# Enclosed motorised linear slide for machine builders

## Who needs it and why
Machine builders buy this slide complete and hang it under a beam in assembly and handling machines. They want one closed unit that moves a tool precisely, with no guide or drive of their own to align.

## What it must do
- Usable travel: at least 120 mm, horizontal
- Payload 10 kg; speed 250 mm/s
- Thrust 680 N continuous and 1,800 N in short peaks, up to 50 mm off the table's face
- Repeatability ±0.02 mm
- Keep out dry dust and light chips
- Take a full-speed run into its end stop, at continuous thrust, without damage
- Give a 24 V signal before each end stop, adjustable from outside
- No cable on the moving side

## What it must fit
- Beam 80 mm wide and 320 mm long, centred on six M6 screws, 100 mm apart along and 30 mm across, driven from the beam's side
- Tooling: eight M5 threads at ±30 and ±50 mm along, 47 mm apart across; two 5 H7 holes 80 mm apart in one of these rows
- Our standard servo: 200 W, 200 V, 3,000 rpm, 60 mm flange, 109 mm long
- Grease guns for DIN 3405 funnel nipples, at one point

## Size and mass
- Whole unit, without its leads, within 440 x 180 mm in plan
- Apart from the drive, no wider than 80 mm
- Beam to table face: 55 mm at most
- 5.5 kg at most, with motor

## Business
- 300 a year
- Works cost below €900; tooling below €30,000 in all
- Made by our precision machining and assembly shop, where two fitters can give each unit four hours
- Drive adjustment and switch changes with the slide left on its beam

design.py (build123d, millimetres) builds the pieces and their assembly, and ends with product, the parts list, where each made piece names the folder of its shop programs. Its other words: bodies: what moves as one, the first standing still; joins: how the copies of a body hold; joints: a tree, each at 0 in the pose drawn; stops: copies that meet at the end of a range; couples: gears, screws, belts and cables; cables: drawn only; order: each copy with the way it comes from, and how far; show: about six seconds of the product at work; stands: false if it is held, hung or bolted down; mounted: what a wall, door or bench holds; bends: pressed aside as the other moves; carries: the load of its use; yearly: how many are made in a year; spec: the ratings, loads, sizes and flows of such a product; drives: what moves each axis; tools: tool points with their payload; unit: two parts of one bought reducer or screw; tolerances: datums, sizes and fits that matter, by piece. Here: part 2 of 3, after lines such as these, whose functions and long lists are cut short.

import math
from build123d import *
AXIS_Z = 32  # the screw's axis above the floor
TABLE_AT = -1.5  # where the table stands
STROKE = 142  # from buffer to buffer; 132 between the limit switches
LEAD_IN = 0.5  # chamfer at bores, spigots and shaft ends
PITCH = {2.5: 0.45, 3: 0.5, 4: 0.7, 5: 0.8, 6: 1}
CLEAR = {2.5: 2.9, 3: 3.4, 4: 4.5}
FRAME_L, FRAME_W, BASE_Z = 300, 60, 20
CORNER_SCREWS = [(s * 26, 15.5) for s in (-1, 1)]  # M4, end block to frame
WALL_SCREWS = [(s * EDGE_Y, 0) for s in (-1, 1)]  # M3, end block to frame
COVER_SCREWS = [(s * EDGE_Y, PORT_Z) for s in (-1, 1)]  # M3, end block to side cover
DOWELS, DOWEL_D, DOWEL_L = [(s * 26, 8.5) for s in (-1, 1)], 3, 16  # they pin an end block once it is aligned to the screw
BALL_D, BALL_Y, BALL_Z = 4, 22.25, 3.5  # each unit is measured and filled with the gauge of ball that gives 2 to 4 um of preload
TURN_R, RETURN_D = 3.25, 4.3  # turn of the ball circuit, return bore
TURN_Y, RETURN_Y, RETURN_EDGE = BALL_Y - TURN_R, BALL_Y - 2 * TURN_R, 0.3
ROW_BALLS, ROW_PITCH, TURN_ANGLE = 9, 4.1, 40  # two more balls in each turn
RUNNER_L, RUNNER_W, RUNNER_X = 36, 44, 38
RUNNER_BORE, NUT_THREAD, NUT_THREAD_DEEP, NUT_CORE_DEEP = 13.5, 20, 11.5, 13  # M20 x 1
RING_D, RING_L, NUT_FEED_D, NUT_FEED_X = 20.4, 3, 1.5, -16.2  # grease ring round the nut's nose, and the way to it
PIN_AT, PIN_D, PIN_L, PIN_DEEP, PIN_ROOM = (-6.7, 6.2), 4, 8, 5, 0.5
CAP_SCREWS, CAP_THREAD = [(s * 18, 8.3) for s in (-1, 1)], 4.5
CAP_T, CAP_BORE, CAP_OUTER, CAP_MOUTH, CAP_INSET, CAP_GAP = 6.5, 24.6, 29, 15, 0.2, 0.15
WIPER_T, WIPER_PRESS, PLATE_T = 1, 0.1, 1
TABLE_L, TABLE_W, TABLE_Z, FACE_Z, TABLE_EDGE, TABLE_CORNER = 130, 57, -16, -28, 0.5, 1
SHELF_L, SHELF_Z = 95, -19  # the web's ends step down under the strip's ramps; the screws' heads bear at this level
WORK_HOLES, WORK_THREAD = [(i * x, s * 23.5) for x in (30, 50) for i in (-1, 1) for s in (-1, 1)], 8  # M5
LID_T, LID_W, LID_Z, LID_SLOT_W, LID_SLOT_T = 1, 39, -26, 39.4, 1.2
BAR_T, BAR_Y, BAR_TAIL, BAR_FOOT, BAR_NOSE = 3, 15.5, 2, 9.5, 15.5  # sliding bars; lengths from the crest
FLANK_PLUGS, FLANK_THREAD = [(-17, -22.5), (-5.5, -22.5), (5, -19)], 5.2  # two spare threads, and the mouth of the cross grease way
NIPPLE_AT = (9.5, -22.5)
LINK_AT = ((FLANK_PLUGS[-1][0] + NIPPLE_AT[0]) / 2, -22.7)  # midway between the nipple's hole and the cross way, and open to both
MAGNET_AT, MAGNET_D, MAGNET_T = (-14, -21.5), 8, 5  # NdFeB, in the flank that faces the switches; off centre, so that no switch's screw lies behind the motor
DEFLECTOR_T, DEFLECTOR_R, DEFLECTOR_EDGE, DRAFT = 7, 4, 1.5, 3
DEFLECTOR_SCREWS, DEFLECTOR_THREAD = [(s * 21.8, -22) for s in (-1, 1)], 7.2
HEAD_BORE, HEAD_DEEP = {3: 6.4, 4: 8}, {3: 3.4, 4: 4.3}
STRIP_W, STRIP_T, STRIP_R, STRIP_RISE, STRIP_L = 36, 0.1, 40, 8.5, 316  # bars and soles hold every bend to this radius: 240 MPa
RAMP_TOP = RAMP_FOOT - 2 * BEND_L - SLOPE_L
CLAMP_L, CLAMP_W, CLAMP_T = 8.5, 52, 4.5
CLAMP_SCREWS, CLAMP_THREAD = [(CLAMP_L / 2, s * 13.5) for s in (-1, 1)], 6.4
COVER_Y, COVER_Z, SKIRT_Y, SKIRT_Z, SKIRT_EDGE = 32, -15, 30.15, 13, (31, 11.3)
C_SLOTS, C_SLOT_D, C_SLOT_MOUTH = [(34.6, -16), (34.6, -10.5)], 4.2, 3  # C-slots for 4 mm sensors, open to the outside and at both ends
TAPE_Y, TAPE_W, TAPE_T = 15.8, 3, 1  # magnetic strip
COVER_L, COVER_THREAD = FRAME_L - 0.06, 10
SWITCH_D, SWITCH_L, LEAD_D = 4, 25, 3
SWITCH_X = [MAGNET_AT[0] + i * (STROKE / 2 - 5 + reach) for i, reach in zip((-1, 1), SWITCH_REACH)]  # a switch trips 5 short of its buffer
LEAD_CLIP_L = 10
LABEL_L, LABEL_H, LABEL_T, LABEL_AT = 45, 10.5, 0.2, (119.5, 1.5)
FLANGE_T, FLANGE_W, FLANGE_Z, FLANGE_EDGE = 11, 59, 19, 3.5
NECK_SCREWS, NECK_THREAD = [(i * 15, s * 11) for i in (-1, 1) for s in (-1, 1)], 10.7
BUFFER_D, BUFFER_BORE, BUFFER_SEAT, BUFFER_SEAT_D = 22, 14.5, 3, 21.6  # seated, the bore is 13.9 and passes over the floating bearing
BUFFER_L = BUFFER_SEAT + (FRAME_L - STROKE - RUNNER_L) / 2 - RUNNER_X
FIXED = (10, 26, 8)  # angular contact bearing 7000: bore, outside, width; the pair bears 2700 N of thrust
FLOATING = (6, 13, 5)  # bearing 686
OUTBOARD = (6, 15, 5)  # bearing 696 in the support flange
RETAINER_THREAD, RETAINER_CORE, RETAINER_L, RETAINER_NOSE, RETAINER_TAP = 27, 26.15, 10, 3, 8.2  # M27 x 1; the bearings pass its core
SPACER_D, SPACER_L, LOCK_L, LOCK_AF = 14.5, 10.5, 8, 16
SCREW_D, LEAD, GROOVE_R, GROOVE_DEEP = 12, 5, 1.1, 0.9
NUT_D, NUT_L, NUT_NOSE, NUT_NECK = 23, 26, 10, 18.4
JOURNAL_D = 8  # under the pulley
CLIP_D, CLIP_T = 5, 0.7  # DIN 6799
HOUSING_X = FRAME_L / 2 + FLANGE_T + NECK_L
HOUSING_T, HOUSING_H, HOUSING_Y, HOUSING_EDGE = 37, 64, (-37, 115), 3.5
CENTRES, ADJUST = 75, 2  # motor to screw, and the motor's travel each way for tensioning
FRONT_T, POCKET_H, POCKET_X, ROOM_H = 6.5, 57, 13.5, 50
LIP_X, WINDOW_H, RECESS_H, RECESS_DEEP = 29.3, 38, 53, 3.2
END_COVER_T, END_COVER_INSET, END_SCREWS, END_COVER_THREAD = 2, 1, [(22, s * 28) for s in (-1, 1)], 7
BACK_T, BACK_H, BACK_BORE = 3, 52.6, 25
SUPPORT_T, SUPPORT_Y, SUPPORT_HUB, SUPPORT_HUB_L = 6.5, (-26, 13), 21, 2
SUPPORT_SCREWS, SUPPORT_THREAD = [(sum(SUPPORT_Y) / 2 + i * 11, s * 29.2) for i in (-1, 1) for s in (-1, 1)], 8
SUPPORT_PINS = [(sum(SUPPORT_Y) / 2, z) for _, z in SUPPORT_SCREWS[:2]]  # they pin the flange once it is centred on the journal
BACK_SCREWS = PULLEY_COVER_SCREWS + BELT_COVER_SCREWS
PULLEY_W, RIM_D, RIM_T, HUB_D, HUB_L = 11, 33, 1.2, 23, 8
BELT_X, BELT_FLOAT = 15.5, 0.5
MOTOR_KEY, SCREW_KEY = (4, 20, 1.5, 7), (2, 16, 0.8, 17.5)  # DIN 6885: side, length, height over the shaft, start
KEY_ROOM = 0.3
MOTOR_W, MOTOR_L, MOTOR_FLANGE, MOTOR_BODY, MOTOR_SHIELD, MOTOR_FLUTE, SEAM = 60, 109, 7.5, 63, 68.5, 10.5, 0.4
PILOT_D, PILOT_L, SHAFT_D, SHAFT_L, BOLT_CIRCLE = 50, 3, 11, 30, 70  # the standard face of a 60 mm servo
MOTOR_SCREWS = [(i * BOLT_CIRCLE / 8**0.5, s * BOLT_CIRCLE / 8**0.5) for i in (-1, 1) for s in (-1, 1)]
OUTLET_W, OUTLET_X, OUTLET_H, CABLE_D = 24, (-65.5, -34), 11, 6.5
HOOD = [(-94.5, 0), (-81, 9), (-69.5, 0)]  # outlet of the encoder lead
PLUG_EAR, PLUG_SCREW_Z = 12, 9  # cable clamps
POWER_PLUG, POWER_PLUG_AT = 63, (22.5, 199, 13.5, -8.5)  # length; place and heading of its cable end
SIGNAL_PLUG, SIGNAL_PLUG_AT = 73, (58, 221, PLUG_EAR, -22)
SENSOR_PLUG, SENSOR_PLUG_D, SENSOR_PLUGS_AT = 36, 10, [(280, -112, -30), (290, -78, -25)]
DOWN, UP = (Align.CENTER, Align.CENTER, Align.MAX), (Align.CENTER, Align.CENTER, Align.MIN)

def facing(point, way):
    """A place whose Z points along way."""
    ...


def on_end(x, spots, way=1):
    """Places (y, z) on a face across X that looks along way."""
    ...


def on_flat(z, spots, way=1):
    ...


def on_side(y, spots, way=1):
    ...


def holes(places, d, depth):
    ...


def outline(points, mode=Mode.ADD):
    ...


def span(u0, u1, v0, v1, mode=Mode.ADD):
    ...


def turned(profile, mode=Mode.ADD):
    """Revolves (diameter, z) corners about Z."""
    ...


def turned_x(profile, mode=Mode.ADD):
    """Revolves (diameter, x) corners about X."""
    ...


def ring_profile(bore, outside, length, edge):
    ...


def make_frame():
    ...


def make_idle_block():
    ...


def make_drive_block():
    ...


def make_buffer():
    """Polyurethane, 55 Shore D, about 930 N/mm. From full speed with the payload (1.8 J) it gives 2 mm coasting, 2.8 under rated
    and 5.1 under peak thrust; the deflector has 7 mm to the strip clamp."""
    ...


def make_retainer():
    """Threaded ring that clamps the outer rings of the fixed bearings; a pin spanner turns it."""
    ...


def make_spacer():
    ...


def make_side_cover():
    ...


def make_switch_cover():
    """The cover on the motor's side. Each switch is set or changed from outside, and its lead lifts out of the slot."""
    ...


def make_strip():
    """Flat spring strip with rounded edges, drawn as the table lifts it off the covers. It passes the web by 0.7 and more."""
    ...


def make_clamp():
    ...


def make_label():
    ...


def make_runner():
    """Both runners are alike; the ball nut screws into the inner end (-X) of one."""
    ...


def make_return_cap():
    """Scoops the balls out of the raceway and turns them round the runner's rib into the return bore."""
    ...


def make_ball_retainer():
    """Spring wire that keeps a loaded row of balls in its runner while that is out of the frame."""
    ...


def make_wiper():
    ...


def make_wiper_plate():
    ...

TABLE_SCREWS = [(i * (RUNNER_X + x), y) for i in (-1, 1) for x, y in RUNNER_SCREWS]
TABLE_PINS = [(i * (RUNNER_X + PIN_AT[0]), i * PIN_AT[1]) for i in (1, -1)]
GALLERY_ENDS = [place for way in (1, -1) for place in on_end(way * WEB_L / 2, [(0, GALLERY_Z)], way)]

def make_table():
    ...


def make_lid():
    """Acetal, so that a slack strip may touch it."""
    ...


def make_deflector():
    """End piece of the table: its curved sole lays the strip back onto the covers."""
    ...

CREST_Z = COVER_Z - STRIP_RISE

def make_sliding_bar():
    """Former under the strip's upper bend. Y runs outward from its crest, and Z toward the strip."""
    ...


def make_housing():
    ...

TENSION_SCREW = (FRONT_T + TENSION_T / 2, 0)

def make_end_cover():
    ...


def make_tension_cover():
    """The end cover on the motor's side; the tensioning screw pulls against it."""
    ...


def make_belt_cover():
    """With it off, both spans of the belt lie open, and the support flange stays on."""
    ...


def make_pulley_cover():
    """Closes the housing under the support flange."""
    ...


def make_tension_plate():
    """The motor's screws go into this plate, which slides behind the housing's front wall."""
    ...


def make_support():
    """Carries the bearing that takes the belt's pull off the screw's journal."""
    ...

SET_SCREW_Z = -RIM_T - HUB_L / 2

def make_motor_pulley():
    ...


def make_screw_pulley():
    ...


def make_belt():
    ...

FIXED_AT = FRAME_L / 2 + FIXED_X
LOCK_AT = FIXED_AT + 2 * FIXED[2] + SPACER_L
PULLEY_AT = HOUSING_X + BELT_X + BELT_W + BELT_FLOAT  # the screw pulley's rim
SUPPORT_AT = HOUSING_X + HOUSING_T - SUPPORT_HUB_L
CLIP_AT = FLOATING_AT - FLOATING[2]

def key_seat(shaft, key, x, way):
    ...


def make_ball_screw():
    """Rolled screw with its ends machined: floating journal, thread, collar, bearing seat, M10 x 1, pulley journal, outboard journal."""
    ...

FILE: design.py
NUT_AT = RUNNER_X - RUNNER_L / 2


def make_ball_nut():
    """Screw-in nut; its nose points along +X. Balls and deflectors are inside. Grease enters from the groove behind its thread."""
    bore, c = SCREW_D + 0.1, LEAD_IN
    with BuildPart() as nut:
        turned_x([(bore, -NUT_L), (NUT_D - 2 * c, -NUT_L), (NUT_D, c - NUT_L), (NUT_D, 0), (NUT_NECK, 0), (NUT_NECK, RING_L), (NUT_THREAD, RING_L),
                  (NUT_THREAD, NUT_NOSE - c), (NUT_THREAD - 2 * c, NUT_NOSE), (bore, NUT_NOSE)])
        holes(on_side(NUT_D / 2, [(3 - NUT_L, 0)]), 3.2, 2.5)  # for the hook spanner
        holes(on_flat(-NUT_NECK / 2, [(RING_L / 2, 0)], -1), NUT_FEED_D, NUT_NECK / 2)  # grease port
    return nut.part


def make_inner_ring(bearing):
    bore, outside, width = bearing
    with BuildPart() as ring:
        turned(ring_profile(bore, bore + 0.32 * (outside - bore), width, 0.2))
    return ring.part


def make_outer_ring(bearing):
    """With its balls, cage and seals."""
    bore, outside, width = bearing
    with BuildPart() as ring:
        turned(ring_profile(bore + 0.32 * (outside - bore) + 0.1, outside, width, 0.3))
        for z in (0, width - 0.3):
            with Locations((0, 0, z)):
                Cylinder((outside - 0.25 * (outside - bore)) / 2, 0.3, align=UP, mode=Mode.SUBTRACT)
    return ring.part


def make_lock_nut():
    with BuildPart() as nut:
        turned(ring_profile(FIXED[0], LOCK_AF + 2.5, LOCK_L, LEAD_IN))
        Box(LOCK_AF, LOCK_AF, LOCK_L, align=UP, mode=Mode.INTERSECT)
    return nut.part


def make_clip():
    with BuildPart() as clip:
        with BuildSketch():
            Circle(5.5)
            Circle(CLIP_D / 2, mode=Mode.SUBTRACT)
            outline([(0, 2.05), (2, 2.05), (6, 3.6), (6, -3.6), (2, -2.05), (0, -2.05)], Mode.SUBTRACT)
        extrude(amount=CLIP_T)
    return clip.part


def make_key(key):
    with BuildPart() as bar:
        with BuildSketch():
            SlotOverall(key[1], key[0])
        extrude(amount=key[0])
    return bar.part


def motor_section(x):
    with BuildSketch(Plane.YZ.offset(x), mode=Mode.PRIVATE) as section:
        Rectangle(MOTOR_W, MOTOR_W)
        with GridLocations(MOTOR_W, MOTOR_W, 2, 2):
            RectangleRounded(2 * MOTOR_FLUTE, 2 * MOTOR_FLUTE, 5, mode=Mode.SUBTRACT)
        fillet([v for v in section.vertices() if max(abs(v.X), abs(v.Y)) > MOTOR_W / 2 - 0.01], 1.5)
    return section.sketch


ROTOR = [(0, -72), (8, -72), (8, -56), (28, -56), (28, -14), (12, -14), (12, PILOT_L)]


def make_motor_case():
    with BuildPart() as case:
        with BuildSketch(Plane.YZ) as flange:
            Rectangle(MOTOR_W, MOTOR_W)
            chamfer(flange.vertices(), 3)
        extrude(amount=-MOTOR_FLANGE)
        extrude(motor_section(-MOTOR_FLANGE), MOTOR_FLANGE - MOTOR_SHIELD)
        for x in (-MOTOR_BODY, -MOTOR_FLANGE - SEAM):  # seams of both bearing shields
            with BuildSketch(Plane.YZ.offset(x)):
                Rectangle(2 * MOTOR_W, 2 * MOTOR_W)
                RectangleRounded(MOTOR_W - 2 * SEAM, MOTOR_W - 2 * SEAM, 2, mode=Mode.SUBTRACT)
            extrude(amount=SEAM, mode=Mode.SUBTRACT)
        turned_x([(0, 0), (PILOT_D, 0), (PILOT_D, PILOT_L - LEAD_IN), (PILOT_D - 2 * LEAD_IN, PILOT_L), (0, PILOT_L)])
        turned_x([(0, -72), (8.1, -72), (8.1, -56.1), (29, -56.1), (29, -13.9), (12.1, -13.9), (12.1, PILOT_L), (0, PILOT_L)], Mode.SUBTRACT)
        holes(on_end(0, MOTOR_SCREWS), CLEAR[4], MOTOR_FLANGE)
        with Locations(*[Rot(90 * k, 0, 0) * Pos(x, -MOTOR_W / 2, 16) for x in (-2.5, 2.5 - MOTOR_SHIELD) for k in range(4)]):  # notches on all four sides
            Box(5, 3, 5.5, mode=Mode.SUBTRACT)
    return case.part


def make_motor_rotor():
    with BuildPart() as rotor:
        turned_x(ROTOR + [(SHAFT_D - 0.02, PILOT_L), (SHAFT_D - 0.02, SHAFT_L - LEAD_IN), (SHAFT_D - 2 * LEAD_IN, SHAFT_L), (0, SHAFT_L)])
        key_seat(SHAFT_D, MOTOR_KEY, 0, 1)
    return rotor.part


HOOD_WAY = Vector(HOOD[1][1], 0, HOOD[2][0] - HOOD[1][0]).normalized()
HOOD_MOUTH = Vector((HOOD[1][0] + HOOD[2][0]) / 2, 0, (MOTOR_W + HOOD[1][1]) / 2)


def make_encoder_cap():
    with BuildPart() as cap:
        extrude(motor_section(-MOTOR_SHIELD), MOTOR_SHIELD - MOTOR_L)
        fillet(cap.faces().sort_by(Axis.X)[0].edges(), 1.2)
        with BuildSketch(Plane.XZ):
            outline([(x, MOTOR_W / 2 + z) for x, z in HOOD])
        extrude(amount=OUTLET_W / 2, both=True)
        with Locations(facing(HOOD_MOUTH, HOOD_WAY)):
            Cylinder(CABLE_D / 2 + 1, 1, align=UP)  # grommet
        holes(on_end(-MOTOR_SHIELD, [(0, 0)]), 44, MOTOR_L - MOTOR_SHIELD - 3)
    return cap.part


def make_encoder():
    """Body and board of the motor's absolute encoder."""
    with BuildPart() as encoder:
        turned_x([(8.1, -MOTOR_SHIELD), (38, -MOTOR_SHIELD), (38, -88), (10, -88), (10, -92), (40, -92), (40, -93.6), (0, -93.6), (0, -73), (8.1, -73)])
    return encoder.part


def make_lead_outlet():
    (x0, x1), top = OUTLET_X, MOTOR_W / 2
    with BuildPart() as outlet:
        with BuildSketch(Plane.XZ):
            outline([(x0, top), (x1, top), (x1, top + OUTLET_H), (x0 + 8, top + OUTLET_H), (x0, top + 2)])
        extrude(amount=OUTLET_W / 2, both=True)
        with BuildSketch(Plane.XY.offset(top + 1)):  # seam over its gasket
            with Locations(((x0 + x1) / 2, 0)):
                Rectangle(x1 - x0, OUTLET_W)
                Rectangle(x1 - x0 - 2 * SEAM, OUTLET_W - 2 * SEAM, mode=Mode.SUBTRACT)
        extrude(amount=SEAM, mode=Mode.SUBTRACT)
        spots = [(-46.5, s * (OUTLET_W / 2 - 2)) for s in (-1, 1)]
        holes(on_flat(top + OUTLET_H, spots), 6.5, OUTLET_H - 2)
        with Locations(*on_flat(top + 2, spots)):
            Cylinder(2, 2, align=UP)  # heads of its two screws
    return outlet.part


def circular_plug(profile, ribs, clamp):
    """Shell along -X from its cable end; ribs: (diameter, from, to, count); clamp: where the cable clamp stands."""
    turned_x(profile)
    for d, x0, x1, count in ribs:
        with BuildSketch(Plane.YZ.offset(x0)) as grip:
            with PolarLocations(d / 2 - 1, count, 90):
                Rectangle(2, 2.4)
        extrude(grip.sketch, x1 - x0)
    with BuildSketch(Plane.XZ) as ears:
        with Locations((clamp, 0)):
            SlotOverall(2 * PLUG_EAR, 7, rotation=90)
    extrude(ears.sketch, 5, both=True)
    spots = [(clamp, s * PLUG_SCREW_Z) for s in (-1, 1)]
    holes(on_side(-5, spots, -1), 2.5, 10)
    holes(on_side(-5, spots) + on_side(5, spots, -1), 5.6, 8)  # room for the screws' heads
    holes(on_end(0, [(0, 0)]), CABLE_D + 0.5, 12)


POWER_CLAMP, SIGNAL_CLAMP = -6.5, -8


def make_power_plug():
    """The motor's side has the pins, so that the amplifier's cable ends in shrouded sockets."""
    end, shroud = -POWER_PLUG, 9
    with BuildPart() as plug:
        circular_plug([(0, 0), (14, 0), (16, -2), (16, -10), (18.5, -10), (22, -35), (20.5, -35), (20.5, -47), (25, -47), (25, -58.5), (15.5, -58.5),
                       (15.5, end), (13, end), (13, end + shroud), (0, end + shroud)], [(23.5, -35, -26, 10), (26.8, -58, -47.5, 10)], POWER_CLAMP)
        with BuildSketch(Plane.YZ.offset(end + shroud)):  # three pins and a key
            with PolarLocations(3.5, 3, 0, 270):
                Circle(0.8)
            span(-1, 1, 5.5, 7)
        extrude(amount=-6)
        with Locations(*on_end(end + shroud, [(0, -3.5)], -1)):
            Cylinder(0.8, 7.5, align=UP)  # the earth pin leads
    return plug.part


def make_signal_plug():
    end = -SIGNAL_PLUG
    with BuildPart() as plug:
        circular_plug([(0, 0), (13, 0), (14, -1), (14, -11), (17, -11), (21.5, -37), (19.5, -37), (19.5, -59), (23, -59), (23, -62), (18, -62),
                       (18, end), (15, end), (15, end + 9), (0, end + 9)], [(23, -37, -27, 10), (20.5, -70, -68, 3)], SIGNAL_CLAMP)
        with BuildSketch(Plane.YZ.offset(end + 9)):  # pins and a key
            with PolarLocations(4.5, 8):
                Circle(0.6)
            span(-0.8, 0.8, 6.5, 7.6)
        extrude(amount=-6)
    return plug.part


def make_sensor_plug():
    """M8 plug with three pins, along +X from its cable end."""
    d = SENSOR_PLUG_D
    with BuildPart() as plug:
        turned_x([(0, 0), (5, 0), (7, 10), (9, 10), (9, 22), (d, 22), (d, 30), (8, 30), (8, SENSOR_PLUG), (6, SENSOR_PLUG), (6, 30), (0, 30)])
        with BuildSketch(Plane.YZ.offset(30)):
            with Locations((-1.7, 0), (1.7, 0), (0, 1.7)):
                Circle(0.5)
        extrude(amount=5)
    return plug.part


SWITCH_RIB, SWITCH_SCREW_X = C_SLOT_MOUTH - 0.2, 3 - SWITCH_L / 2
SWITCH_LIFT = math.sqrt(C_SLOT_D**2 - C_SLOT_MOUTH**2) / 2 - math.sqrt(SWITCH_D**2 - C_SLOT_MOUTH**2) / 2  # its set screw presses it against the slot's lips
SWITCH_TIP = math.sqrt(C_SLOT_D**2 - (2.5 - 1.2 * PITCH[2.5]) ** 2) / 2  # from the slot's centre to that screw's tip


def make_switch():
    """Sensor for the 4 mm C-slot; its rib stands in the slot's mouth."""
    with BuildPart() as switch:
        with BuildSketch(Plane.YZ):
            Circle(SWITCH_D / 2)
            span(0, SWITCH_D / 2, -SWITCH_RIB / 2, SWITCH_RIB / 2)
        extrude(amount=SWITCH_L / 2, both=True)
        holes(on_side(SWITCH_D / 2, [(SWITCH_SCREW_X, 0)]), 2.5, SWITCH_D)
    return switch.part


def make_lead_clip():
    """Slips over a lead, and grips it where it leaves its slot."""
    with BuildPart() as clip:
        with BuildSketch(Plane.YZ):
            Circle(C_SLOT_D / 2 + 0.02)
            span(0, C_SLOT_D / 2 + 0.3, -SWITCH_RIB / 2, SWITCH_RIB / 2)
            Circle(LEAD_D / 2, mode=Mode.SUBTRACT)
            span(-C_SLOT_D, 0, -LEAD_D / 3, LEAD_D / 3, Mode.SUBTRACT)
        extrude(amount=-LEAD_CLIP_L)
    return clip.part


def make_magnetic_strip():
    with BuildPart() as tape:
        Box(COVER_L - 1, TAPE_W, TAPE_T, align=DOWN)
    return tape.part


def make_nipple():
    """Funnel nipple in the form of DIN 3405, with an M4 thread."""
    with BuildPart() as nipple:
        with BuildSketch():
            RegularPolygon(2.5, 6, major_radius=False)
        extrude(amount=2.5)
        Cylinder(2, 4, align=DOWN)
        turned([(0, -4), (1.2, -4), (1.2, 1), (4.2, 2.5), (0, 2.5)], Mode.SUBTRACT)
    return nipple.part


def make_magnet():
    with BuildPart() as magnet:
        Cylinder(MAGNET_D / 2, MAGNET_T, align=UP)
        chamfer(magnet.edges().filter_by(GeomType.CIRCLE), 0.2)
    return magnet.part


def make_ball():
    with BuildPart() as ball:
        Sphere(BALL_D / 2)
    return ball.part


def make_dowel(d, length):
    with BuildPart() as pin:
        turned([(0, 0), (0.8 * d, 0), (d, 0.1 * d), (d, length - 0.1 * d), (0.8 * d, length), (0, length)])
    return pin.part


def make_screw(kind, d, length):
    tip = [(0, -length), (d - 1.2 * PITCH[d], -length), (d, 0.6 * PITCH[d] - length)]
    key = {2.5: 2, 3: 2.5, 4: 3}[d] if kind == "cap" else d / 2
    cap = {2.5: 4.5, 3: 5.5, 4: 7}[d]
    head = {"cap": [(d, 0), (cap, 0), (cap, 0.9 * d), (0.9 * cap, d)],
            "button": [(d, 0), (1.9 * d, 0), (1.9 * d, 0.08 * d), (1.7 * d, 0.24 * d), (1.3 * d, 0.43 * d), (0.8 * d, 0.55 * d)],
            "sunk": [(d, -0.62 * d), (2.24 * d, 0)],
            "set": [(d, 0)]}[kind]
    top = head[-1][1]
    with BuildPart() as screw:
        turned(tip + head + [(0, top)])
        with BuildSketch(Plane.XY.offset(top)):
            RegularPolygon(key / 2, 6, major_radius=False)
        extrude(amount=-0.42 * d, mode=Mode.SUBTRACT)
    return screw.part


# ---------------------------------------------------------------- where the pieces stand

AXIS = Pos(0, 0, AXIS_Z)
ACROSS = Plane.YZ.location  # turns a piece's Z along X, and its X along Y
BACKWARD = Plane(origin=(0, 0, 0), x_dir=(0, -1, 0), z_dir=(-1, 0, 0)).location
HALVES = [Location(), Rot(0, 0, 180)]
ENDS = [AXIS * half * Pos(FRAME_L / 2, 0, 0) for half in HALVES]  # drive end, idle end
TABLE = AXIS * Pos(TABLE_AT, 0, 0)
RUNNERS = [TABLE * half * Pos(RUNNER_X, 0, 0) for half in HALVES]
CAPS = [runner * half * Pos(RUNNER_L / 2, 0, 0) for runner in RUNNERS for half in HALVES]
DEFLECTORS = [TABLE * half * Pos(TABLE_L / 2, 0, 0) for half in HALVES]
HOUSING = AXIS * Pos(HOUSING_X, 0, 0)
MOTOR = HOUSING * Pos(0, CENTRES, 0)
MOTOR_PULLEY = MOTOR * Pos(BELT_X - BELT_FLOAT, 0, 0) * ACROSS
SCREW_PULLEY = AXIS * Pos(PULLEY_AT, 0, 0) * BACKWARD
SWITCHES = [AXIS * Pos(x, y, z) for x, (y, z) in zip(SWITCH_X, C_SLOTS)]
BARS = [TABLE * half * Plane(origin=(RAMP_TOP, s * BAR_Y, CREST_Z), x_dir=(0, 1, 0), z_dir=(0, 0, -1)).location for half in HALVES for s in (-1, 1)]
PLUGS = [Pos(x, y, z) * Rot(0, 0, turn) for x, y, z, turn in (POWER_PLUG_AT, SIGNAL_PLUG_AT)]
SENSOR_PLUGS = [Pos(x, y, SENSOR_PLUG_D / 2) * Rot(0, 0, turn) for x, y, turn in SENSOR_PLUGS_AT]
ROW = [(k - (ROW_BALLS - 1) / 2) * ROW_PITCH for k in range(ROW_BALLS)]
RETURNING = [(x, s * RETURN_Y, BALL_Z) for x in ROW for s in (-1, 1)]
TURNS = [(i * (RUNNER_L / 2 + TURN_R * math.cos(a)), s * (TURN_Y + TURN_R * math.sin(a)), BALL_Z)
         for i in (1, -1) for a in (math.radians(TURN_ANGLE), -math.radians(TURN_ANGLE)) for s in (-1, 1)]
LOADED = [(x, s * BALL_Y, BALL_Z) for s in (1, -1) for x in ROW[::2] + ROW[1::2]]
CIRCUITS = RETURNING + TURNS + LOADED  # the balls of one runner


def at(places, spots):
    return [place * spot for place in places for spot in spots]


if __name__ == "__main__":
    runner, cap, wiper, wiper_plate, ball = make_runner(), make_return_cap(), make_wiper(), make_wiper_plate(), make_ball()
    wire, tape, switch, clamp, buffer = make_ball_retainer(), make_magnetic_strip(), make_switch(), make_clamp(), make_buffer()
    deflector, bar, lead_clip, sensor_plug = make_deflector(), make_sliding_bar(), make_lead_clip(), make_sensor_plug()
    dowel, pin = make_dowel(DOWEL_D, DOWEL_L), make_dowel(PIN_D, PIN_L)
    fixed_inner, fixed_outer = make_inner_ring(FIXED), make_outer_ring(FIXED)
    m4x16, m4x20, m3x16, m3x10, m25x12 = [make_screw("cap", *size) for size in ((4, 16), (4, 20), (3, 16), (3, 10), (2.5, 12))]
    button_m4, button_m3, button_m25 = [make_screw("button", d, 8) for d in (4, 3, 2.5)]
    sunk_m3x8, sunk_m3x10 = [make_screw("sunk", 3, length) for length in (8, 10)]
    set_m4x5, set_m4x4, set_m4x3, set_m25 = [make_screw("set", *size) for size in ((4, 5), (4, 4), (4, 3), (2.5, 4))]
    fixed_places = [AXIS * Pos(FIXED_AT + k * FIXED[2], 0, 0) * ACROSS for k in (0, 1)]
    floating_place, outboard_place = (AXIS * Pos(x, 0, 0) * ACROSS for x in (CLIP_AT, SUPPORT_AT))
    near, far = HOUSING_Y

    def key_place(place, shaft, key, way):
        return place * Plane(origin=(key[3] + key[1] / 2, way * (shaft / 2 + key[2] - key[0]), 0), x_dir=(1, 0, 0), z_dir=(0, way, 0)).location

    assembly = Compound(children=[
        AXIS * make_frame(),  # Frame-1
        *[p * dowel for p in at(ENDS, on_end(FLANGE_T - DOWEL_L, DOWELS))],  # Frame dowel
        ENDS[0] * make_drive_block(),  # Drive end block-1
        ENDS[1] * make_idle_block(),  # Idle end block-1
        *[p * m4x16 for p in at(ENDS, on_end(FLANGE_T - HEAD_DEEP[4], CORNER_SCREWS))],  # End block screw M4
        *[p * m3x16 for p in at(ENDS, on_end(FLANGE_T - HEAD_DEEP[3], WALL_SCREWS))],  # End block screw M3
        *[p * Pos(BUFFER_SEAT - BUFFER_L, 0, 0) * ACROSS * buffer for p in ENDS],  # Buffer
        AXIS * HALVES[1] * make_side_cover(),  # Side cover-1
        AXIS * make_switch_cover(),  # Switch cover-1
        *[p * m3x16 for p in at(ENDS, on_end(FLANGE_T - HEAD_DEEP[3], COVER_SCREWS))],  # Side cover screw
        *[AXIS * half * Pos(0, TAPE_Y, COVER_Z + TAPE_T + 0.05) * tape for half in HALVES],  # Magnetic strip
        *[p * Pos(0, SWITCH_LIFT, 0) * switch for p in SWITCHES],  # Limit switch
        *[p * set_m25 for p in at(SWITCHES, on_side(4 - SWITCH_TIP, [(SWITCH_SCREW_X, 0)]))],  # Switch set screw
        *[AXIS * Pos(COVER_L / 2, y, z) * lead_clip for y, z in C_SLOTS],  # Lead clip
        AXIS * Pos(LABEL_AT[0], -COVER_Y, LABEL_AT[1]) * Rot(90, 0, 0) * make_label(),  # Type label-1
        AXIS * Pos(0, 0, COVER_Z) * make_strip(),  # Sealing strip-1
        *[p * Pos(0, 0, COVER_Z - STRIP_T) * clamp for p in ENDS],  # Strip clamp
        *[p * sunk_m3x10 for p in at(ENDS, on_flat(COVER_Z - STRIP_T - CLAMP_T + 0.04, CLAMP_SCREWS, -1))],  # Strip clamp screw
        AXIS * make_ball_screw(),  # Ball screw-1
        TABLE * Pos(NUT_AT, 0, 0) * make_ball_nut(),  # Ball nut-1
        *[p * fixed_inner for p in fixed_places],  # Fixed bearing inner ring
        *[p * fixed_outer for p in fixed_places],  # Fixed bearing outer ring
        AXIS * Pos(FIXED_AT + 2 * FIXED[2], 0, 0) * ACROSS * make_retainer(),  # Bearing retainer-1
        AXIS * Pos(LOCK_AT - SPACER_L, 0, 0) * ACROSS * make_spacer(),  # Bearing spacer-1
        AXIS * Pos(LOCK_AT, 0, 0) * ACROSS * make_lock_nut(),  # Lock nut-1
        floating_place * make_inner_ring(FLOATING),  # Floating bearing inner ring-1
        floating_place * make_outer_ring(FLOATING),  # Floating bearing outer ring-1
        outboard_place * make_inner_ring(OUTBOARD),  # Support bearing inner ring-1
        outboard_place * make_outer_ring(OUTBOARD),  # Support bearing outer ring-1
        AXIS * Pos(CLIP_AT - CLIP_T, 0, 0) * ACROSS * make_clip(),  # Circlip-1
        *[p * runner for p in RUNNERS],  # Runner block
        *[p * Pos(spot) * ball for p in RUNNERS for spot in CIRCUITS],  # Guide ball
        *[p * cap for p in CAPS],  # Return cap
        *[p * half * Pos(0, 0, BALL_Z) * wire for p in RUNNERS for half in HALVES],  # Ball retaining wire
        *[p * Pos(CAP_T, 0, 0) * ACROSS * wiper for p in CAPS],  # Wiper
        *[p * Pos(CAP_T + WIPER_T, 0, 0) * ACROSS * wiper_plate for p in CAPS],  # Wiper plate
        *[p * m25x12 for p in at(CAPS, on_end(CAP_T + WIPER_T + PLATE_T, CAP_SCREWS))],  # Return cap screw
        *[TABLE * p * pin for p in on_flat(TABLE_Z + PIN_DEEP, TABLE_PINS, -1)],  # Runner dowel
        TABLE * make_table(),  # Table-1
        *[TABLE * p * button_m4 for p in on_flat(SHELF_Z, TABLE_SCREWS, -1)],  # Table screw, thread lock
        *[p * bar for p in BARS],  # Sliding bar
        TABLE * Pos(0, 0, LID_Z - LID_SLOT_T / 2) * make_lid(),  # Table lid-1
        *[p * deflector for p in DEFLECTORS],  # Strip deflector
        *[p * m3x10 for p in at(DEFLECTORS, on_end(DEFLECTOR_T - HEAD_DEEP[3], DEFLECTOR_SCREWS))],  # Deflector screw
        *[TABLE * p * set_m4x4 for p in on_side(-TABLE_W / 2, FLANK_PLUGS, -1)],  # Flank set screw
        TABLE * on_side(-TABLE_W / 2, [NIPPLE_AT], -1)[0] * make_nipple(),  # Grease nipple-1
        TABLE * on_flat(FACE_Z, [LINK_AT], -1)[0] * set_m4x3,  # Grease way plug-1
        *[TABLE * p * Pos(0, 0, -BALL_D / 2) * ball for p in GALLERY_ENDS],  # Sealing ball
        TABLE * on_side(TABLE_W / 2 - MAGNET_T, [MAGNET_AT])[0] * make_magnet(),  # Switch magnet-1
        HOUSING * make_housing(),  # Belt housing-1
        *[HOUSING * p * m4x16 for p in on_end(FRONT_T, NECK_SCREWS)],  # Housing screw
        MOTOR * Pos(FRONT_T, 0, 0) * ACROSS * make_tension_plate(),  # Tension plate-1
        MOTOR * make_motor_case(),  # Motor case-1
        MOTOR * make_motor_rotor(),  # Motor rotor-1
        MOTOR * make_encoder(),  # Motor encoder-1
        MOTOR * make_encoder_cap(),  # Motor cap-1
        MOTOR * make_lead_outlet(),  # Motor lead outlet-1
        *[MOTOR * p * m4x20 for p in on_end(-MOTOR_FLANGE, MOTOR_SCREWS, -1)],  # Motor screw
        key_place(MOTOR, SHAFT_D, MOTOR_KEY, 1) * make_key(MOTOR_KEY),  # Motor key-1
        key_place(HOUSING, JOURNAL_D, SCREW_KEY, -1) * make_key(SCREW_KEY),  # Journal key-1
        MOTOR_PULLEY * make_motor_pulley(),  # Motor pulley-1
        SCREW_PULLEY * make_screw_pulley(),  # Screw pulley-1
        MOTOR_PULLEY * on_end(SHAFT_D / 2 + MOTOR_KEY[2] + 5, [(0, SET_SCREW_Z)])[0] * set_m4x5,  # Pulley set screw-1
        SCREW_PULLEY * on_end(JOURNAL_D / 2 + SCREW_KEY[2] + 5, [(0, SET_SCREW_Z)])[0] * set_m4x5,  # Pulley set screw-2
        HOUSING * Pos(BELT_X, 0, 0) * ACROSS * make_belt(),  # Toothed belt-1
        HOUSING * Pos(0, near, 0) * Rot(90, 0, 0) * make_end_cover(),  # End cover-1
        HOUSING * Pos(0, far, 0) * Rot(-90, 0, 0) * make_tension_cover(),  # Tension cover-1
        *[HOUSING * p * button_m3 for p in on_side(near - END_COVER_T, END_SCREWS, -1) + on_side(far + END_COVER_T, END_SCREWS)],  # End cover screw
        HOUSING * on_side(far + END_COVER_T, [TENSION_SCREW])[0] * make_screw("button", 3, 16),  # Tensioning screw-1
        HOUSING * Pos(HOUSING_T - RECESS_DEEP, 0, 0) * ACROSS * make_belt_cover(),  # Belt cover-1
        HOUSING * Pos(HOUSING_T - RECESS_DEEP, 0, 0) * ACROSS * make_pulley_cover(),  # Pulley cover-1
        *[HOUSING * p * sunk_m3x8 for p in on_end(HOUSING_T - RECESS_DEEP + BACK_T - 0.04, BACK_SCREWS)],  # Belt cover screw

        HOUSING * Pos(HOUSING_T, 0, 0) * make_support(),  # Support flange-1
        *[HOUSING * p * m3x10 for p in on_end(HOUSING_T + SUPPORT_T - HEAD_DEEP[3], SUPPORT_SCREWS)],  # Support flange screw
        *[HOUSING * p * dowel for p in on_end(HOUSING_T + SUPPORT_T - DOWEL_L, SUPPORT_PINS)],  # Support dowel
        PLUGS[0] * make_power_plug(),  # Power plug-1
        PLUGS[1] * make_signal_plug(),  # Encoder plug-1
        *[p * q * button_m25 for p, x, way in zip(PLUGS, (POWER_CLAMP, SIGNAL_CLAMP), (-1, 1)) for q in on_side(5 * way, [(x, s * PLUG_SCREW_Z) for s in (-1, 1)], way)],  # Cable clamp screw
        *[p * sensor_plug for p in SENSOR_PLUGS],  # Switch plug
    ])


# ---------------------------------------------------------------- the product

def copies(name, first, last=None):
    """The first copies of a piece, or those from first to last."""
    return [f"{name}-{k}" for k in (range(1, first + 1) if last is None else range(first, last + 1))]


def point(place, spot=(0, 0, 0)):
    return [round(v, 2) for v in (place * Pos(spot)).position]


def heading(turn, way=1):
    return [round(way * math.cos(math.radians(turn)), 3), round(way * math.sin(math.radians(turn)), 3), 0]


def made(folder, material, finish, **more):
    return {"folder": folder, "material": material, "finish": finish, **more}


def thread(d, pitch, start, end, male=False):
    return {"male": male, "d": d, "pitch": pitch, "from": list(start), "to": list(end)}


def seats(face, bore):
    """Tolerances of a piece that rests on a face and has one close bore (x, diameter) on the screw's axis."""
    x, d = bore
    return {"general": "ISO 2768-mK", "datums": [face, [x, 0, d / 2]], "features": [{"at": [x, 0, d / 2], "size": "H7", "ra": 0.8}]}


def contact(x, side, way):
    """Where a ball touches a raceway: in the frame (1) or in a runner (-1)."""
    off = round(BALL_D / 8**0.5, 2)
    return [x, side * round(BALL_Y + way * off, 2), BALL_Z + off]


def put(names, way=None, travel=30, **more):
    return {"put": [names] if isinstance(names, str) else names, **({"from": way, "travel": travel} if way else {}), **more}


PLUS_X, MINUS_X, PLUS_Y, MINUS_Y, ABOVE, BELOW = [1, 0, 0], [-1, 0, 0], [0, 1, 0], [0, -1, 0], [0, 0, 1], [0, 0, -1]
ANODISED, BLACK_STEEL, BRIGHT, BLACK_PLASTIC = "#26282b anodised aluminium", "blackened steel", "zinc steel", "#17181a plastic"
SERVO = "AC servo motor 200 W 200 V, 0.64 N m rated, 1.91 N m peak, 3000 rpm, 60 mm flange, 17 bit absolute encoder"
SCREW_DRIVE = "ball screw 12 x 5, class T7, without backlash, machined ends, screw-in nut 23 x 36, M20 x 1, with grease port"
FIXED_PAIR = "angular contact bearing 7000, 10 x 26 x 8, 30 degrees, sealed, one of a matched pair"
PULLEY = "toothed pulley HTD 18-5M-09, hard anodised, one rim, bore {} H7 with keyway and M4 thread"
MOTOR_RATED, MOTOR_PEAK, MOTOR_RPM, EFFICIENCY = 0.64, 1.91, 3000, 0.85
THRUST = 2000 * math.pi / LEAD * EFFICIENCY  # newtons for each N m
PAYLOAD = 10
TRAVEL = [-STROKE / 2 - TABLE_AT, STROKE / 2 - TABLE_AT]


def runner_steps(k):
    """The return bores and turns are filled and capped. Each loaded row is laid in grease with its flank up, and its wire goes over it."""
    ends, flanks = ((PLUS_X, MINUS_X), (PLUS_Y, MINUS_Y)) if k == 0 else ((MINUS_X, PLUS_X), (MINUS_Y, PLUS_Y))
    numbers = iter(range(k * len(CIRCUITS) + 1, (k + 1) * len(CIRCUITS) + 1))

    def balls(count, way, travel):
        return put([f"Guide ball-{next(numbers)}" for _ in range(count)], way, travel)

    steps = [put(f"Runner block-{k + 1}"), put(f"Runner dowel-{k + 1}", BELOW, 10), *(balls(2, ends[0], 45) for _ in ROW)]
    for n, way in enumerate(ends, 2 * k + 1):
        steps += [balls(2, way, 10), balls(2, way, 10), put(f"Return cap-{n}", way, 15)]
    for n, way in enumerate(flanks, 2 * k + 1):
        steps += [balls(len(ROW[::2]), way, 10), balls(len(ROW[1::2]), way, 10), put(f"Ball retaining wire-{n}", way, 10)]
    for n, way in enumerate(ends, 2 * k + 1):
        steps += [put(f"Wiper-{n}", way, 10), put(f"Wiper plate-{n}", way, 10), put(copies("Return cap screw", 2 * n - 1, 2 * n), way, 15)]
    return {"group": f"runner {k + 1}", "steps": steps}


def bearing(name, k=1):
    return [f"{name} bearing inner ring-{k}", f"{name} bearing outer ring-{k}"]


def switch_lead(k, drop, floor):
    """From a switch along its slot, round the drive end block, under the neck and past the housing to its plug."""
    (y, z), x = C_SLOTS[k], SWITCH_X[k] + SWITCH_L / 2
    slot = [([u, y, AXIS_Z + z], PLUS_X) for u in (x, FRAME_L / 2, FRAME_L / 2 + 8)]
    way = [*slot, *drop, *floor, (point(SENSOR_PLUGS[k]), heading(SENSOR_PLUGS_AT[k][2]))]
    return {"d": LEAD_D, "finish": "#c4c6cc plastic", "through": [["frame", p, d] for p, d in way]}


def bought_pulley(bore, key, grams):
    return {"bought": PULLEY.format(bore), "material": "aluminium", "finish": "aluminium", "grams": grams,
            "threads": [thread(4, 0.7, (HUB_D / 2, 0, SET_SCREW_Z), (bore / 2 + key[2] + KEY_ROOM, 0, SET_SCREW_Z))]}


def motor_lead(k, way):
    end = (point(PLUGS[k]), heading((POWER_PLUG_AT, SIGNAL_PLUG_AT)[k][-1], -1))
    return {"d": CABLE_D, "finish": "black rubber", "through": [["frame", p, d] for p, d in (*way, end)]}


product = {
    "name": "Enclosed ball screw linear axis, size 60, with belt side drive and servo motor",
    "yearly": 300,
    "pieces": {
        "Frame": made("frame", "steel C45", "#45474c blackened steel"),
        "Drive end block": made("drive_block", "aluminium 6061-T6", ANODISED),
        "Idle end block": made("idle_block", "aluminium 6061-T6", ANODISED),
        "Buffer": made("buffer", "TPU", "black rubber"),
        "Side cover": made("side_cover", "aluminium 6063-T6", ANODISED),
        "Switch cover": made("switch_cover", "aluminium 6063-T6", ANODISED),
        "Type label": made("label", "PET", "white plastic"),
        "Sealing strip": made("strip", "stainless spring steel 301", "stainless steel", flexible=True),
        "Strip clamp": made("clamp", "aluminium 6061-T6", ANODISED),
        "Bearing retainer": made("retainer", "free-cutting steel 11SMnPb30", BLACK_STEEL,
                                 threads=[thread(RETAINER_THREAD, 1, (0, 0, RETAINER_NOSE), (0, 0, RETAINER_L), True)]),
        "Bearing spacer": made("spacer", "free-cutting steel 11SMnPb30", BLACK_STEEL),
        "Runner block": made("runner", "case-hardening steel 16MnCr5", "steel"),
        "Return cap": made("return_cap", "acetal (POM)", BLACK_PLASTIC),
        "Ball retaining wire": made("retaining_wire", "stainless spring steel 301", "stainless steel"),
        "Wiper": made("wiper", "rubber NBR", "black rubber"),
        "Wiper plate": made("wiper_plate", "stainless steel 304", "stainless steel"),
        "Table": made("table", "aluminium 6061-T6", ANODISED),
        "Table lid": made("lid", "acetal (POM)", BLACK_PLASTIC),
        "Sliding bar": made("sliding_bar", "acetal (POM)", "white plastic"),
        "Strip deflector": made("deflector", "acetal (POM)", BLACK_PLASTIC),
        "Belt housing": made("housing", "aluminium 6063-T6", ANODISED),
        "Tension plate": made("tension_plate", "aluminium 6061-T6", "aluminium"),
        "End cover": made("end_cover", "aluminium 5052-H32", ANODISED),
        "Tension cover": made("tension_cover", "aluminium 5052-H32", ANODISED),
        "Belt cover": made("belt_cover", "aluminium 5052-H32", ANODISED),
        "Pulley cover": made("pulley_cover", "aluminium 5052-H32", ANODISED),
        "Support flange": made("support", "aluminium 6061-T6", ANODISED),
        "Ball screw": {"bought": SCREW_DRIVE, "material": "steel", "finish": "steel", "grams": 280,
                       "threads": [thread(FIXED[0], 1, (PULLEY_AT - PULLEY_W, 0, 0), (LOCK_AT - 2, 0, 0), True)]},
        "Ball nut": {"bought": SCREW_DRIVE, "material": "steel", "finish": "steel", "grams": 80, "threads": [thread(NUT_THREAD, 1, (RING_L, 0, 0), (NUT_NOSE, 0, 0), True)]},
        "Fixed bearing inner ring": {"bought": FIXED_PAIR, "material": "steel", "finish": "steel", "grams": 6},
        "Fixed bearing outer ring": {"bought": FIXED_PAIR, "material": "steel", "finish": "steel", "grams": 13},
        "Floating bearing inner ring": {"bought": "BEARING 686"},
        "Floating bearing outer ring": {"bought": "BEARING 686"},
        "Support bearing inner ring": {"bought": "BEARING 696"},
        "Support bearing outer ring": {"bought": "BEARING 696"},
        "Lock nut": {"bought": "precision lock nut M10 x 1 with locking pad", "material": "steel", "finish": BLACK_STEEL, "grams": 10,
                     "threads": [thread(FIXED[0], 1, (0, 0, 0), (0, 0, LOCK_L))]},
        "Circlip": {"bought": "DIN6799 5"},
        "Guide ball": {"bought": "bearing ball 4, ISO 3290 grade G10, in gauges 2 um apart", "material": "bearing steel 100Cr6", "finish": "chrome", "grams": 0.26},
        "Sealing ball": {"bought": "BALL 4"},
        "Motor case": {"bought": SERVO, "material": "aluminium", "finish": "aluminium", "grams": 640},
        "Motor rotor": {"bought": SERVO, "material": "steel", "finish": "steel", "grams": 220},
        "Motor encoder": {"bought": SERVO, "material": "FR4", "finish": "#1f6b3a plastic", "grams": 40},
        "Motor cap": {"bought": SERVO, "material": "PBT-GF30", "finish": BLACK_PLASTIC, "grams": 50},
        "Motor lead outlet": {"bought": SERVO, "material": "PBT-GF30", "finish": BLACK_PLASTIC, "grams": 10},
        "Toothed belt": {"bought": "toothed belt HTD 240-5M-9, 5 mm pitch, 9 mm wide", "material": "rubber", "finish": "black rubber", "grams": 9},
        "Motor pulley": bought_pulley(SHAFT_D, MOTOR_KEY, 21),
        "Screw pulley": bought_pulley(JOURNAL_D, SCREW_KEY, 24),
        "Motor key": {"bought": "parallel key DIN 6885 A 4 x 4 x 20", "material": "steel", "finish": "steel", "grams": 2.4},
        "Journal key": {"bought": "parallel key DIN 6885 A 2 x 2 x 16", "material": "steel", "finish": "steel", "grams": 0.5},
        "Power plug": {"bought": "circular plug with pins, 3 poles and earth, 400 V 10 A, with cable clamp", "material": "PA6", "finish": BLACK_PLASTIC, "grams": 35,
                       "threads": [thread(2.5, 0.45, (POWER_CLAMP, -5, s * PLUG_SCREW_Z), (POWER_CLAMP, 5, s * PLUG_SCREW_Z)) for s in (-1, 1)]},
        "Encoder plug": {"bought": "circular plug, 8 poles, 60 V 3 A, with cable clamp", "material": "PA6", "finish": BLACK_PLASTIC, "grams": 35,
                         "threads": [thread(2.5, 0.45, (SIGNAL_CLAMP, 5, s * PLUG_SCREW_Z), (SIGNAL_CLAMP, -5, s * PLUG_SCREW_Z)) for s in (-1, 1)]},
        "Switch plug": {"bought": "M8 plug, 3 poles, 30 V 3 A", "material": "TPU", "finish": BLACK_PLASTIC, "grams": 6},
        "Limit switch": {"bought": "magnetic field sensor for a 4 mm C-slot, PNP normally closed, 10 to 30 V DC, 100 mA", "material": "PA6", "finish": BLACK_PLASTIC, "grams": 3,
                         "threads": [thread(2.5, 0.45, (SWITCH_SCREW_X, SWITCH_D / 2, 0), (SWITCH_SCREW_X, -SWITCH_D / 2, 0))]},
        "Lead clip": {"bought": "cable clip for a 4 mm C-slot", "material": "PA6", "finish": BLACK_PLASTIC, "grams": 0.1},
        "Switch magnet": {"bought": "MAGNET 8x5"},
        "Magnetic strip": {"bought": "self-adhesive magnetic tape 3 x 1", "material": "rubber", "finish": "#3a322c plastic", "grams": 3.3},
        "Grease nipple": {"bought": "funnel grease nipple M4, form of DIN 3405", "material": "steel", "finish": BRIGHT, "grams": 0.7, "threads": [thread(4, 0.7, (0, 0, 0), (0, 0, -4), True)]},
        "Frame dowel": {"bought": "ISO2338 3x16"},
        "Support dowel": {"bought": "ISO2338 3x16"},
        "Runner dowel": {"bought": "ISO2338 4x8"},
        **{name: {"bought": size, "finish": finish} for name, size, finish in [
            ("End block screw M4", "ISO4762 M4x16", BLACK_STEEL), ("Housing screw", "ISO4762 M4x16", BLACK_STEEL), ("Motor screw", "ISO4762 M4x20", BLACK_STEEL),
            ("End block screw M3", "ISO4762 M3x16", BLACK_STEEL), ("Side cover screw", "ISO4762 M3x16", BLACK_STEEL), ("Tensioning screw", "ISO7380 M3x16", BRIGHT),
            ("Deflector screw", "ISO4762 M3x10", BLACK_STEEL), ("Support flange screw", "ISO4762 M3x10", BLACK_STEEL), ("Return cap screw", "ISO4762 M2.5x12", BLACK_STEEL),
            ("Table screw, thread lock", "ISO7380 M4x8", BLACK_STEEL), ("End cover screw", "ISO7380 M3x8", BRIGHT), ("Cable clamp screw", "ISO7380 M2.5x8", BRIGHT),
            ("Strip clamp screw", "ISO10642 M3x10", BLACK_STEEL), ("Belt cover screw", "ISO10642 M3x8", BRIGHT), ("Grease way plug", "ISO4026 M4x3", BLACK_STEEL),
            ("Flank set screw", "ISO4026 M4x4", BRIGHT), ("Pulley set screw", "ISO4026 M4x5", BLACK_STEEL), ("Switch set screw", "ISO4026 M2.5x4", BRIGHT)]},
    },
    "bodies": {
        "frame": ["Frame-1"],
        "carriage": ["Table-1", "Table lid-1", "Ball nut-1", "Grease nipple-1", "Grease way plug-1", *copies("Sealing ball", 2), "Switch magnet-1",
                     *copies("Runner block", 2), *copies("Runner dowel", 2), *copies("Guide ball", 2 * len(CIRCUITS)), *copies("Return cap", 4), *copies("Wiper", 4),
                     *copies("Wiper plate", 4), *copies("Ball retaining wire", 4), *copies("Return cap screw", 8), *copies("Table screw, thread lock", 8), *copies("Sliding bar", 4),
                     *copies("Strip deflector", 2), *copies("Deflector screw", 4), *copies("Flank set screw", 3)],
        "screw": ["Ball screw-1", *copies("Fixed bearing inner ring", 2), "Floating bearing inner ring-1", "Support bearing inner ring-1", "Bearing spacer-1",
                  "Lock nut-1", "Circlip-1", "Journal key-1", "Screw pulley-1", "Pulley set screw-2"],
        "rotor": ["Motor rotor-1", "Motor key-1", "Motor pulley-1", "Pulley set screw-1"],
    },
    "joins": [
        ["Magnetic strip-1", "Switch cover-1", "glue"], ["Magnetic strip-2", "Side cover-1", "glue"],
        *[[name, "Table-1", "press"] for name in copies("Sliding bar", 4) + copies("Sealing ball", 2)],
        *[[clip, "Switch cover-1", "press"] for clip in copies("Lead clip", 2)],
        *[[pin, "Frame-1", "press"] for pin in copies("Frame dowel", 4)], *[[pin, "Belt housing-1", "press"] for pin in copies("Support dowel", 2)],  # m6 in H7
        ["Buffer-1", "Drive end block-1", "press"], ["Buffer-2", "Idle end block-1", "press"],
        ["Floating bearing inner ring-1", "Ball screw-1", "press"],  # the k5 journal is drawn at its nominal size
        ["Support bearing outer ring-1", "Support flange-1", "glue"], ["Switch magnet-1", "Table-1", "glue"], ["Type label-1", "Side cover-1", "glue"],
        ["Ball nut-1", "Runner block-1", "glue"], ["Bearing retainer-1", "Drive end block-1", "glue"],  # both are screwed in with thread lock
    ],
    "joints": [
        {"name": "travel", "type": "slide", "on": "frame", "moves": "carriage", "at": point(TABLE), "axis": PLUS_X, "range": TRAVEL},
        # Screw and rotor make 28 turns between the buffers.
        {"name": "screw", "type": "hinge", "on": "frame", "moves": "screw", "at": point(AXIS, (FIXED_AT + FIXED[2], 0, 0)), "axis": PLUS_X},
        {"name": "rotor", "type": "hinge", "on": "frame", "moves": "rotor", "at": point(MOTOR), "axis": PLUS_X},
    ],
    "stops": [{"joint": "travel", "at": TRAVEL[1], "between": ["Runner block-1", "Buffer-1"]},
              {"joint": "travel", "at": TRAVEL[0], "between": ["Runner block-2", "Buffer-2"]}],
    "couples": [{"follows": "screw", "drive": "travel", "ratio": -360 / LEAD, "between": ["Ball screw-1", "Ball nut-1"], "unit": True},
                {"follows": "rotor", "drive": "screw", "between": ["Motor pulley-1", "Screw pulley-1"], "belt": "Toothed belt-1"}],
    # The strip touches only bars and deflectors; its wave runs along with the table, clear of the web and all that is sunk in it
    "bends": [*[["Sealing strip-1", name] for name in ("Table-1", *copies("Sliding bar", 4), *copies("Strip deflector", 2), *copies("Table screw, thread lock", 8),
                                                       *copies("Runner dowel", 2), *copies("Sealing ball", 2))],
              *[[wiper, "Frame-1"] for wiper in copies("Wiper", 4)]],
    "drives": [{"joint": "travel", "by": ["Motor case-1", "Motor rotor-1"], "rated": round(MOTOR_RATED * THRUST, -1), "peak": round(MOTOR_PEAK * THRUST, -1),
                "speed": MOTOR_RPM * LEAD / 60, "brake": False}],
    "tools": [{"on": "Table-1", "at": point(TABLE, (0, WORK_HOLES[1][1], FACE_Z)), "payload_kg": PAYLOAD}],
    # Supply: the servo amplifier and the stop circuit stand in the machine's cabinet; the stop button takes the amplifier's torque off.
    #   The cabinet holds the fuses, and the amplifier limits the motor's current. The earth core ends on the motor's case.
    #   200 V three-phase and earth from the amplifier, 1.6 A rated, 4.9 A peak: power plug, 4 x 0.75 mm2 lead, motor winding. There is no brake.
    #   5 V, 0.1 A and the serial pair from the amplifier's encoder input: encoder plug, screened lead, encoder.
    #   24 V DC, 10 mA each from the amplifier's two limit inputs: M8 plugs, 3 x 0.14 mm2 grey leads, limit switches.
    #   The table's magnet trips the switches without touching them. Each switch comes with its lead and plug.
    "cables": [
        motor_lead(0, [(point(MOTOR, (OUTLET_X[1], 0, (MOTOR_W + OUTLET_H) / 2)), PLUS_X), ([170, 100, 68], [0.35, 1, -0.05]), ([177, 140, 61], [0, 1, -0.35]),
                       ([158, 184, 28], [-1, 0.55, -0.65]), ([95, 196, 16], [-1, 0.08, -0.05])]),
        motor_lead(1, [(point(MOTOR, HOOD_MOUTH + HOOD_WAY), [0.75, 0.1, 0.65]), ([123, 84, 78], [1, 0.7, 0.2]), ([147, 110, 76], [0.7, 1, -0.2]),
                       ([160, 146, 60], [-0.05, 1, -0.6]), ([135, 195, 34], [-0.9, 0.75, -0.45]), ([92, 214, 13], [-1, 0.25, -0.15])]),
        switch_lead(0, [([170, 25, 8.5], [0.15, -0.8, -0.55]), ([170.5, 6, 1.5], MINUS_Y)], [([169, -36, 5], [0.15, -1, 0.3]), ([196, -57, 13], [1, -0.25, 0]), ([238, -80, 4], [1, -0.7, -0.1])]),
        switch_lead(1, [([174, 25, 13], [0.2, -0.75, -0.6]), ([175, 3, 2], MINUS_Y)], [([175, -30, 5], [0.1, -1, 0.3]), ([200, -48, 17], [1, -0.15, 0]), ([245, -56, 7], [1, -0.3, -0.2])]),
    ],
    # Screws take medium thread lock; the grease nipple and the plugs in the table take thread sealant.
    "order": [
        put("Frame-1"),
        runner_steps(0), runner_steps(1),
        {"group": "screw drive", "steps": [
            put("@runner 1"), put(["Ball screw-1", "Ball nut-1"], MINUS_X, 220), put("@runner 2", MINUS_X, 160),
            put(bearing("Floating"), MINUS_X, 15), put("Circlip-1", MINUS_Y, 12)]},
        put("@screw drive", MINUS_X, 400),
        {"group": "drive end", "steps": [put("Drive end block-1"), put("Buffer-1", MINUS_X, 15)]},
        put("@drive end", PLUS_X, 95), put(copies("End block screw M4", 2) + copies("End block screw M3", 2), PLUS_X, 22),  # left loose
        put(bearing("Fixed", 1), PLUS_X, 70), put(bearing("Fixed", 2), PLUS_X, 65), put("Bearing retainer-1", PLUS_X, 55),
        put("Bearing spacer-1", PLUS_X, 55), put("Lock nut-1", PLUS_X, 45), put("Journal key-1", MINUS_Y, 6),
        {"group": "switch cover", "steps": [put("Switch cover-1"), put("Magnetic strip-1", BELOW, 5)]},
        {"group": "plain cover", "steps": [put("Side cover-1"), put("Magnetic strip-2", BELOW, 5), put("Type label-1", MINUS_Y, 5)]},
        put("@switch cover", PLUS_Y, 25), put("@plain cover", MINUS_Y, 25), put(copies("Side cover screw", 2), PLUS_X, 22),
        {"group": "idle end", "steps": [put("Idle end block-1"), put("Buffer-2", PLUS_X, 10)]},
        put("@idle end", MINUS_X, 50), put(copies("End block screw M4", 3, 4) + copies("End block screw M3", 3, 4) + copies("Side cover screw", 3, 4), MINUS_X, 22),  # left loose
        {"group": "table", "steps": [
            put("Table-1"), put("Switch magnet-1", PLUS_Y, 10), put([*copies("Sliding bar", 4), "Grease way plug-1"], BELOW, 15),
            put("Sealing ball-1", PLUS_X, 20), put("Sealing ball-2", MINUS_X, 20),
            put([*copies("Flank set screw", 3), "Grease nipple-1"], MINUS_Y, 10)]},
        put("@table", BELOW, 20), put(copies("Table screw, thread lock", 8), BELOW, 20),
        # The carriage is run up to each end block in turn. The block floats 0.2 each way on its screws and centres on the ball screw;
        # it is tightened there, the drag is checked over the stroke, and its pin holes are drilled and reamed through into the frame.
        put(copies("Frame dowel", 2), PLUS_X, 20), put(copies("Frame dowel", 3, 4), MINUS_X, 20),
        put("Sealing strip-1", BELOW, 20), put("Table lid-1", MINUS_X, 240),  # the strip is drawn to 30 N before its second clamp is tightened
        put("Strip deflector-1", PLUS_X, 15), put("Strip deflector-2", MINUS_X, 15),
        put(copies("Deflector screw", 2), PLUS_X, 15), put(copies("Deflector screw", 3, 4), MINUS_X, 15),
        put(copies("Strip clamp", 2), BELOW, 10), put(copies("Strip clamp screw", 4), BELOW, 15),
        put("Belt housing-1", PLUS_X, 50), put(copies("Housing screw", 4), PLUS_X, 50), put("Tension plate-1", PLUS_Y, 75),
        {"group": "motor", "steps": [
            put(["Motor case-1", "Motor rotor-1", "Motor encoder-1", "Motor cap-1", "Motor lead outlet-1"]),
            put("Motor key-1", PLUS_Y, 8), put("Motor pulley-1", PLUS_X, 30), put("Pulley set screw-1", PLUS_Y, 10)]},
        put("@motor", MINUS_X, 40), put(copies("Motor screw", 4), MINUS_X, 25),
        put("Toothed belt-1", PLUS_X, 30), put("Screw pulley-1", PLUS_X, 30), put("Pulley set screw-2", MINUS_Y, 40),
        put("Pulley cover-1", PLUS_X, 15), put(copies("Belt cover screw", 4), PLUS_X, 15),
        {"group": "support", "steps": [put("Support flange-1"), put(bearing("Support"), MINUS_X, 10)]},
        put("@support", PLUS_X, 15), put(copies("Support flange screw", 4), PLUS_X, 15),  # it centres on the journal while the belt is slack
        put(copies("Support dowel", 2), PLUS_X, 20),  # and is reamed and pinned there
        put("Tension cover-1", PLUS_Y, 10), put([*copies("End cover screw", 3, 4), "Tensioning screw-1"], PLUS_Y, 20),
        # The belt is tensioned until a plucked span sounds 300 Hz (75 N a span); then the motor's screws are tightened.
        put("Belt cover-1", PLUS_X, 15), put(copies("Belt cover screw", 5, 8), PLUS_X, 15),
        put("End cover-1", MINUS_Y, 10), put(copies("End cover screw", 2), MINUS_Y, 12),
        put(copies("Limit switch", 2), MINUS_X, 240), put(copies("Switch set screw", 2), PLUS_Y, 8),  # their leads are laid in through the slots' mouths
        put(copies("Lead clip", 2), PLUS_X, 12),
        put(["Power plug-1", "Encoder plug-1", *copies("Switch plug", 2)], ABOVE, 40),
        put(copies("Cable clamp screw", 2), heading(POWER_PLUG_AT[-1] - 90), 12), put(copies("Cable clamp screw", 3, 4), heading(SIGNAL_PLUG_AT[-1] + 90), 12),
    ],
    "show": [{"move": {"travel": TRAVEL[1] - 7}, "seconds": 1.2}, {"move": {"travel": TRAVEL[0] + 7}, "seconds": 2}, {"move": {"travel": 35}, "seconds": 1.6},
             {"move": {"travel": 0}, "seconds": 1.2}],
    "stands": False,
    "mounted": ["Frame-1"],  # by six M6 screws through the machine's plate; the axis stays closed
    "carries": [{"on": ["Table-1"], "newtons": round(PAYLOAD * 9.81)}],
    "spec": {"grams": 4600, "volts": 200, "watts": 200,  # the mass is an estimate
             "mates": [["Frame-1", "M6"], ["Table-1", "M5"]],
             "loads": [{"on": "Table-1", "newtons": round(MOTOR_RATED * THRUST, -1), "way": PLUS_X}]},
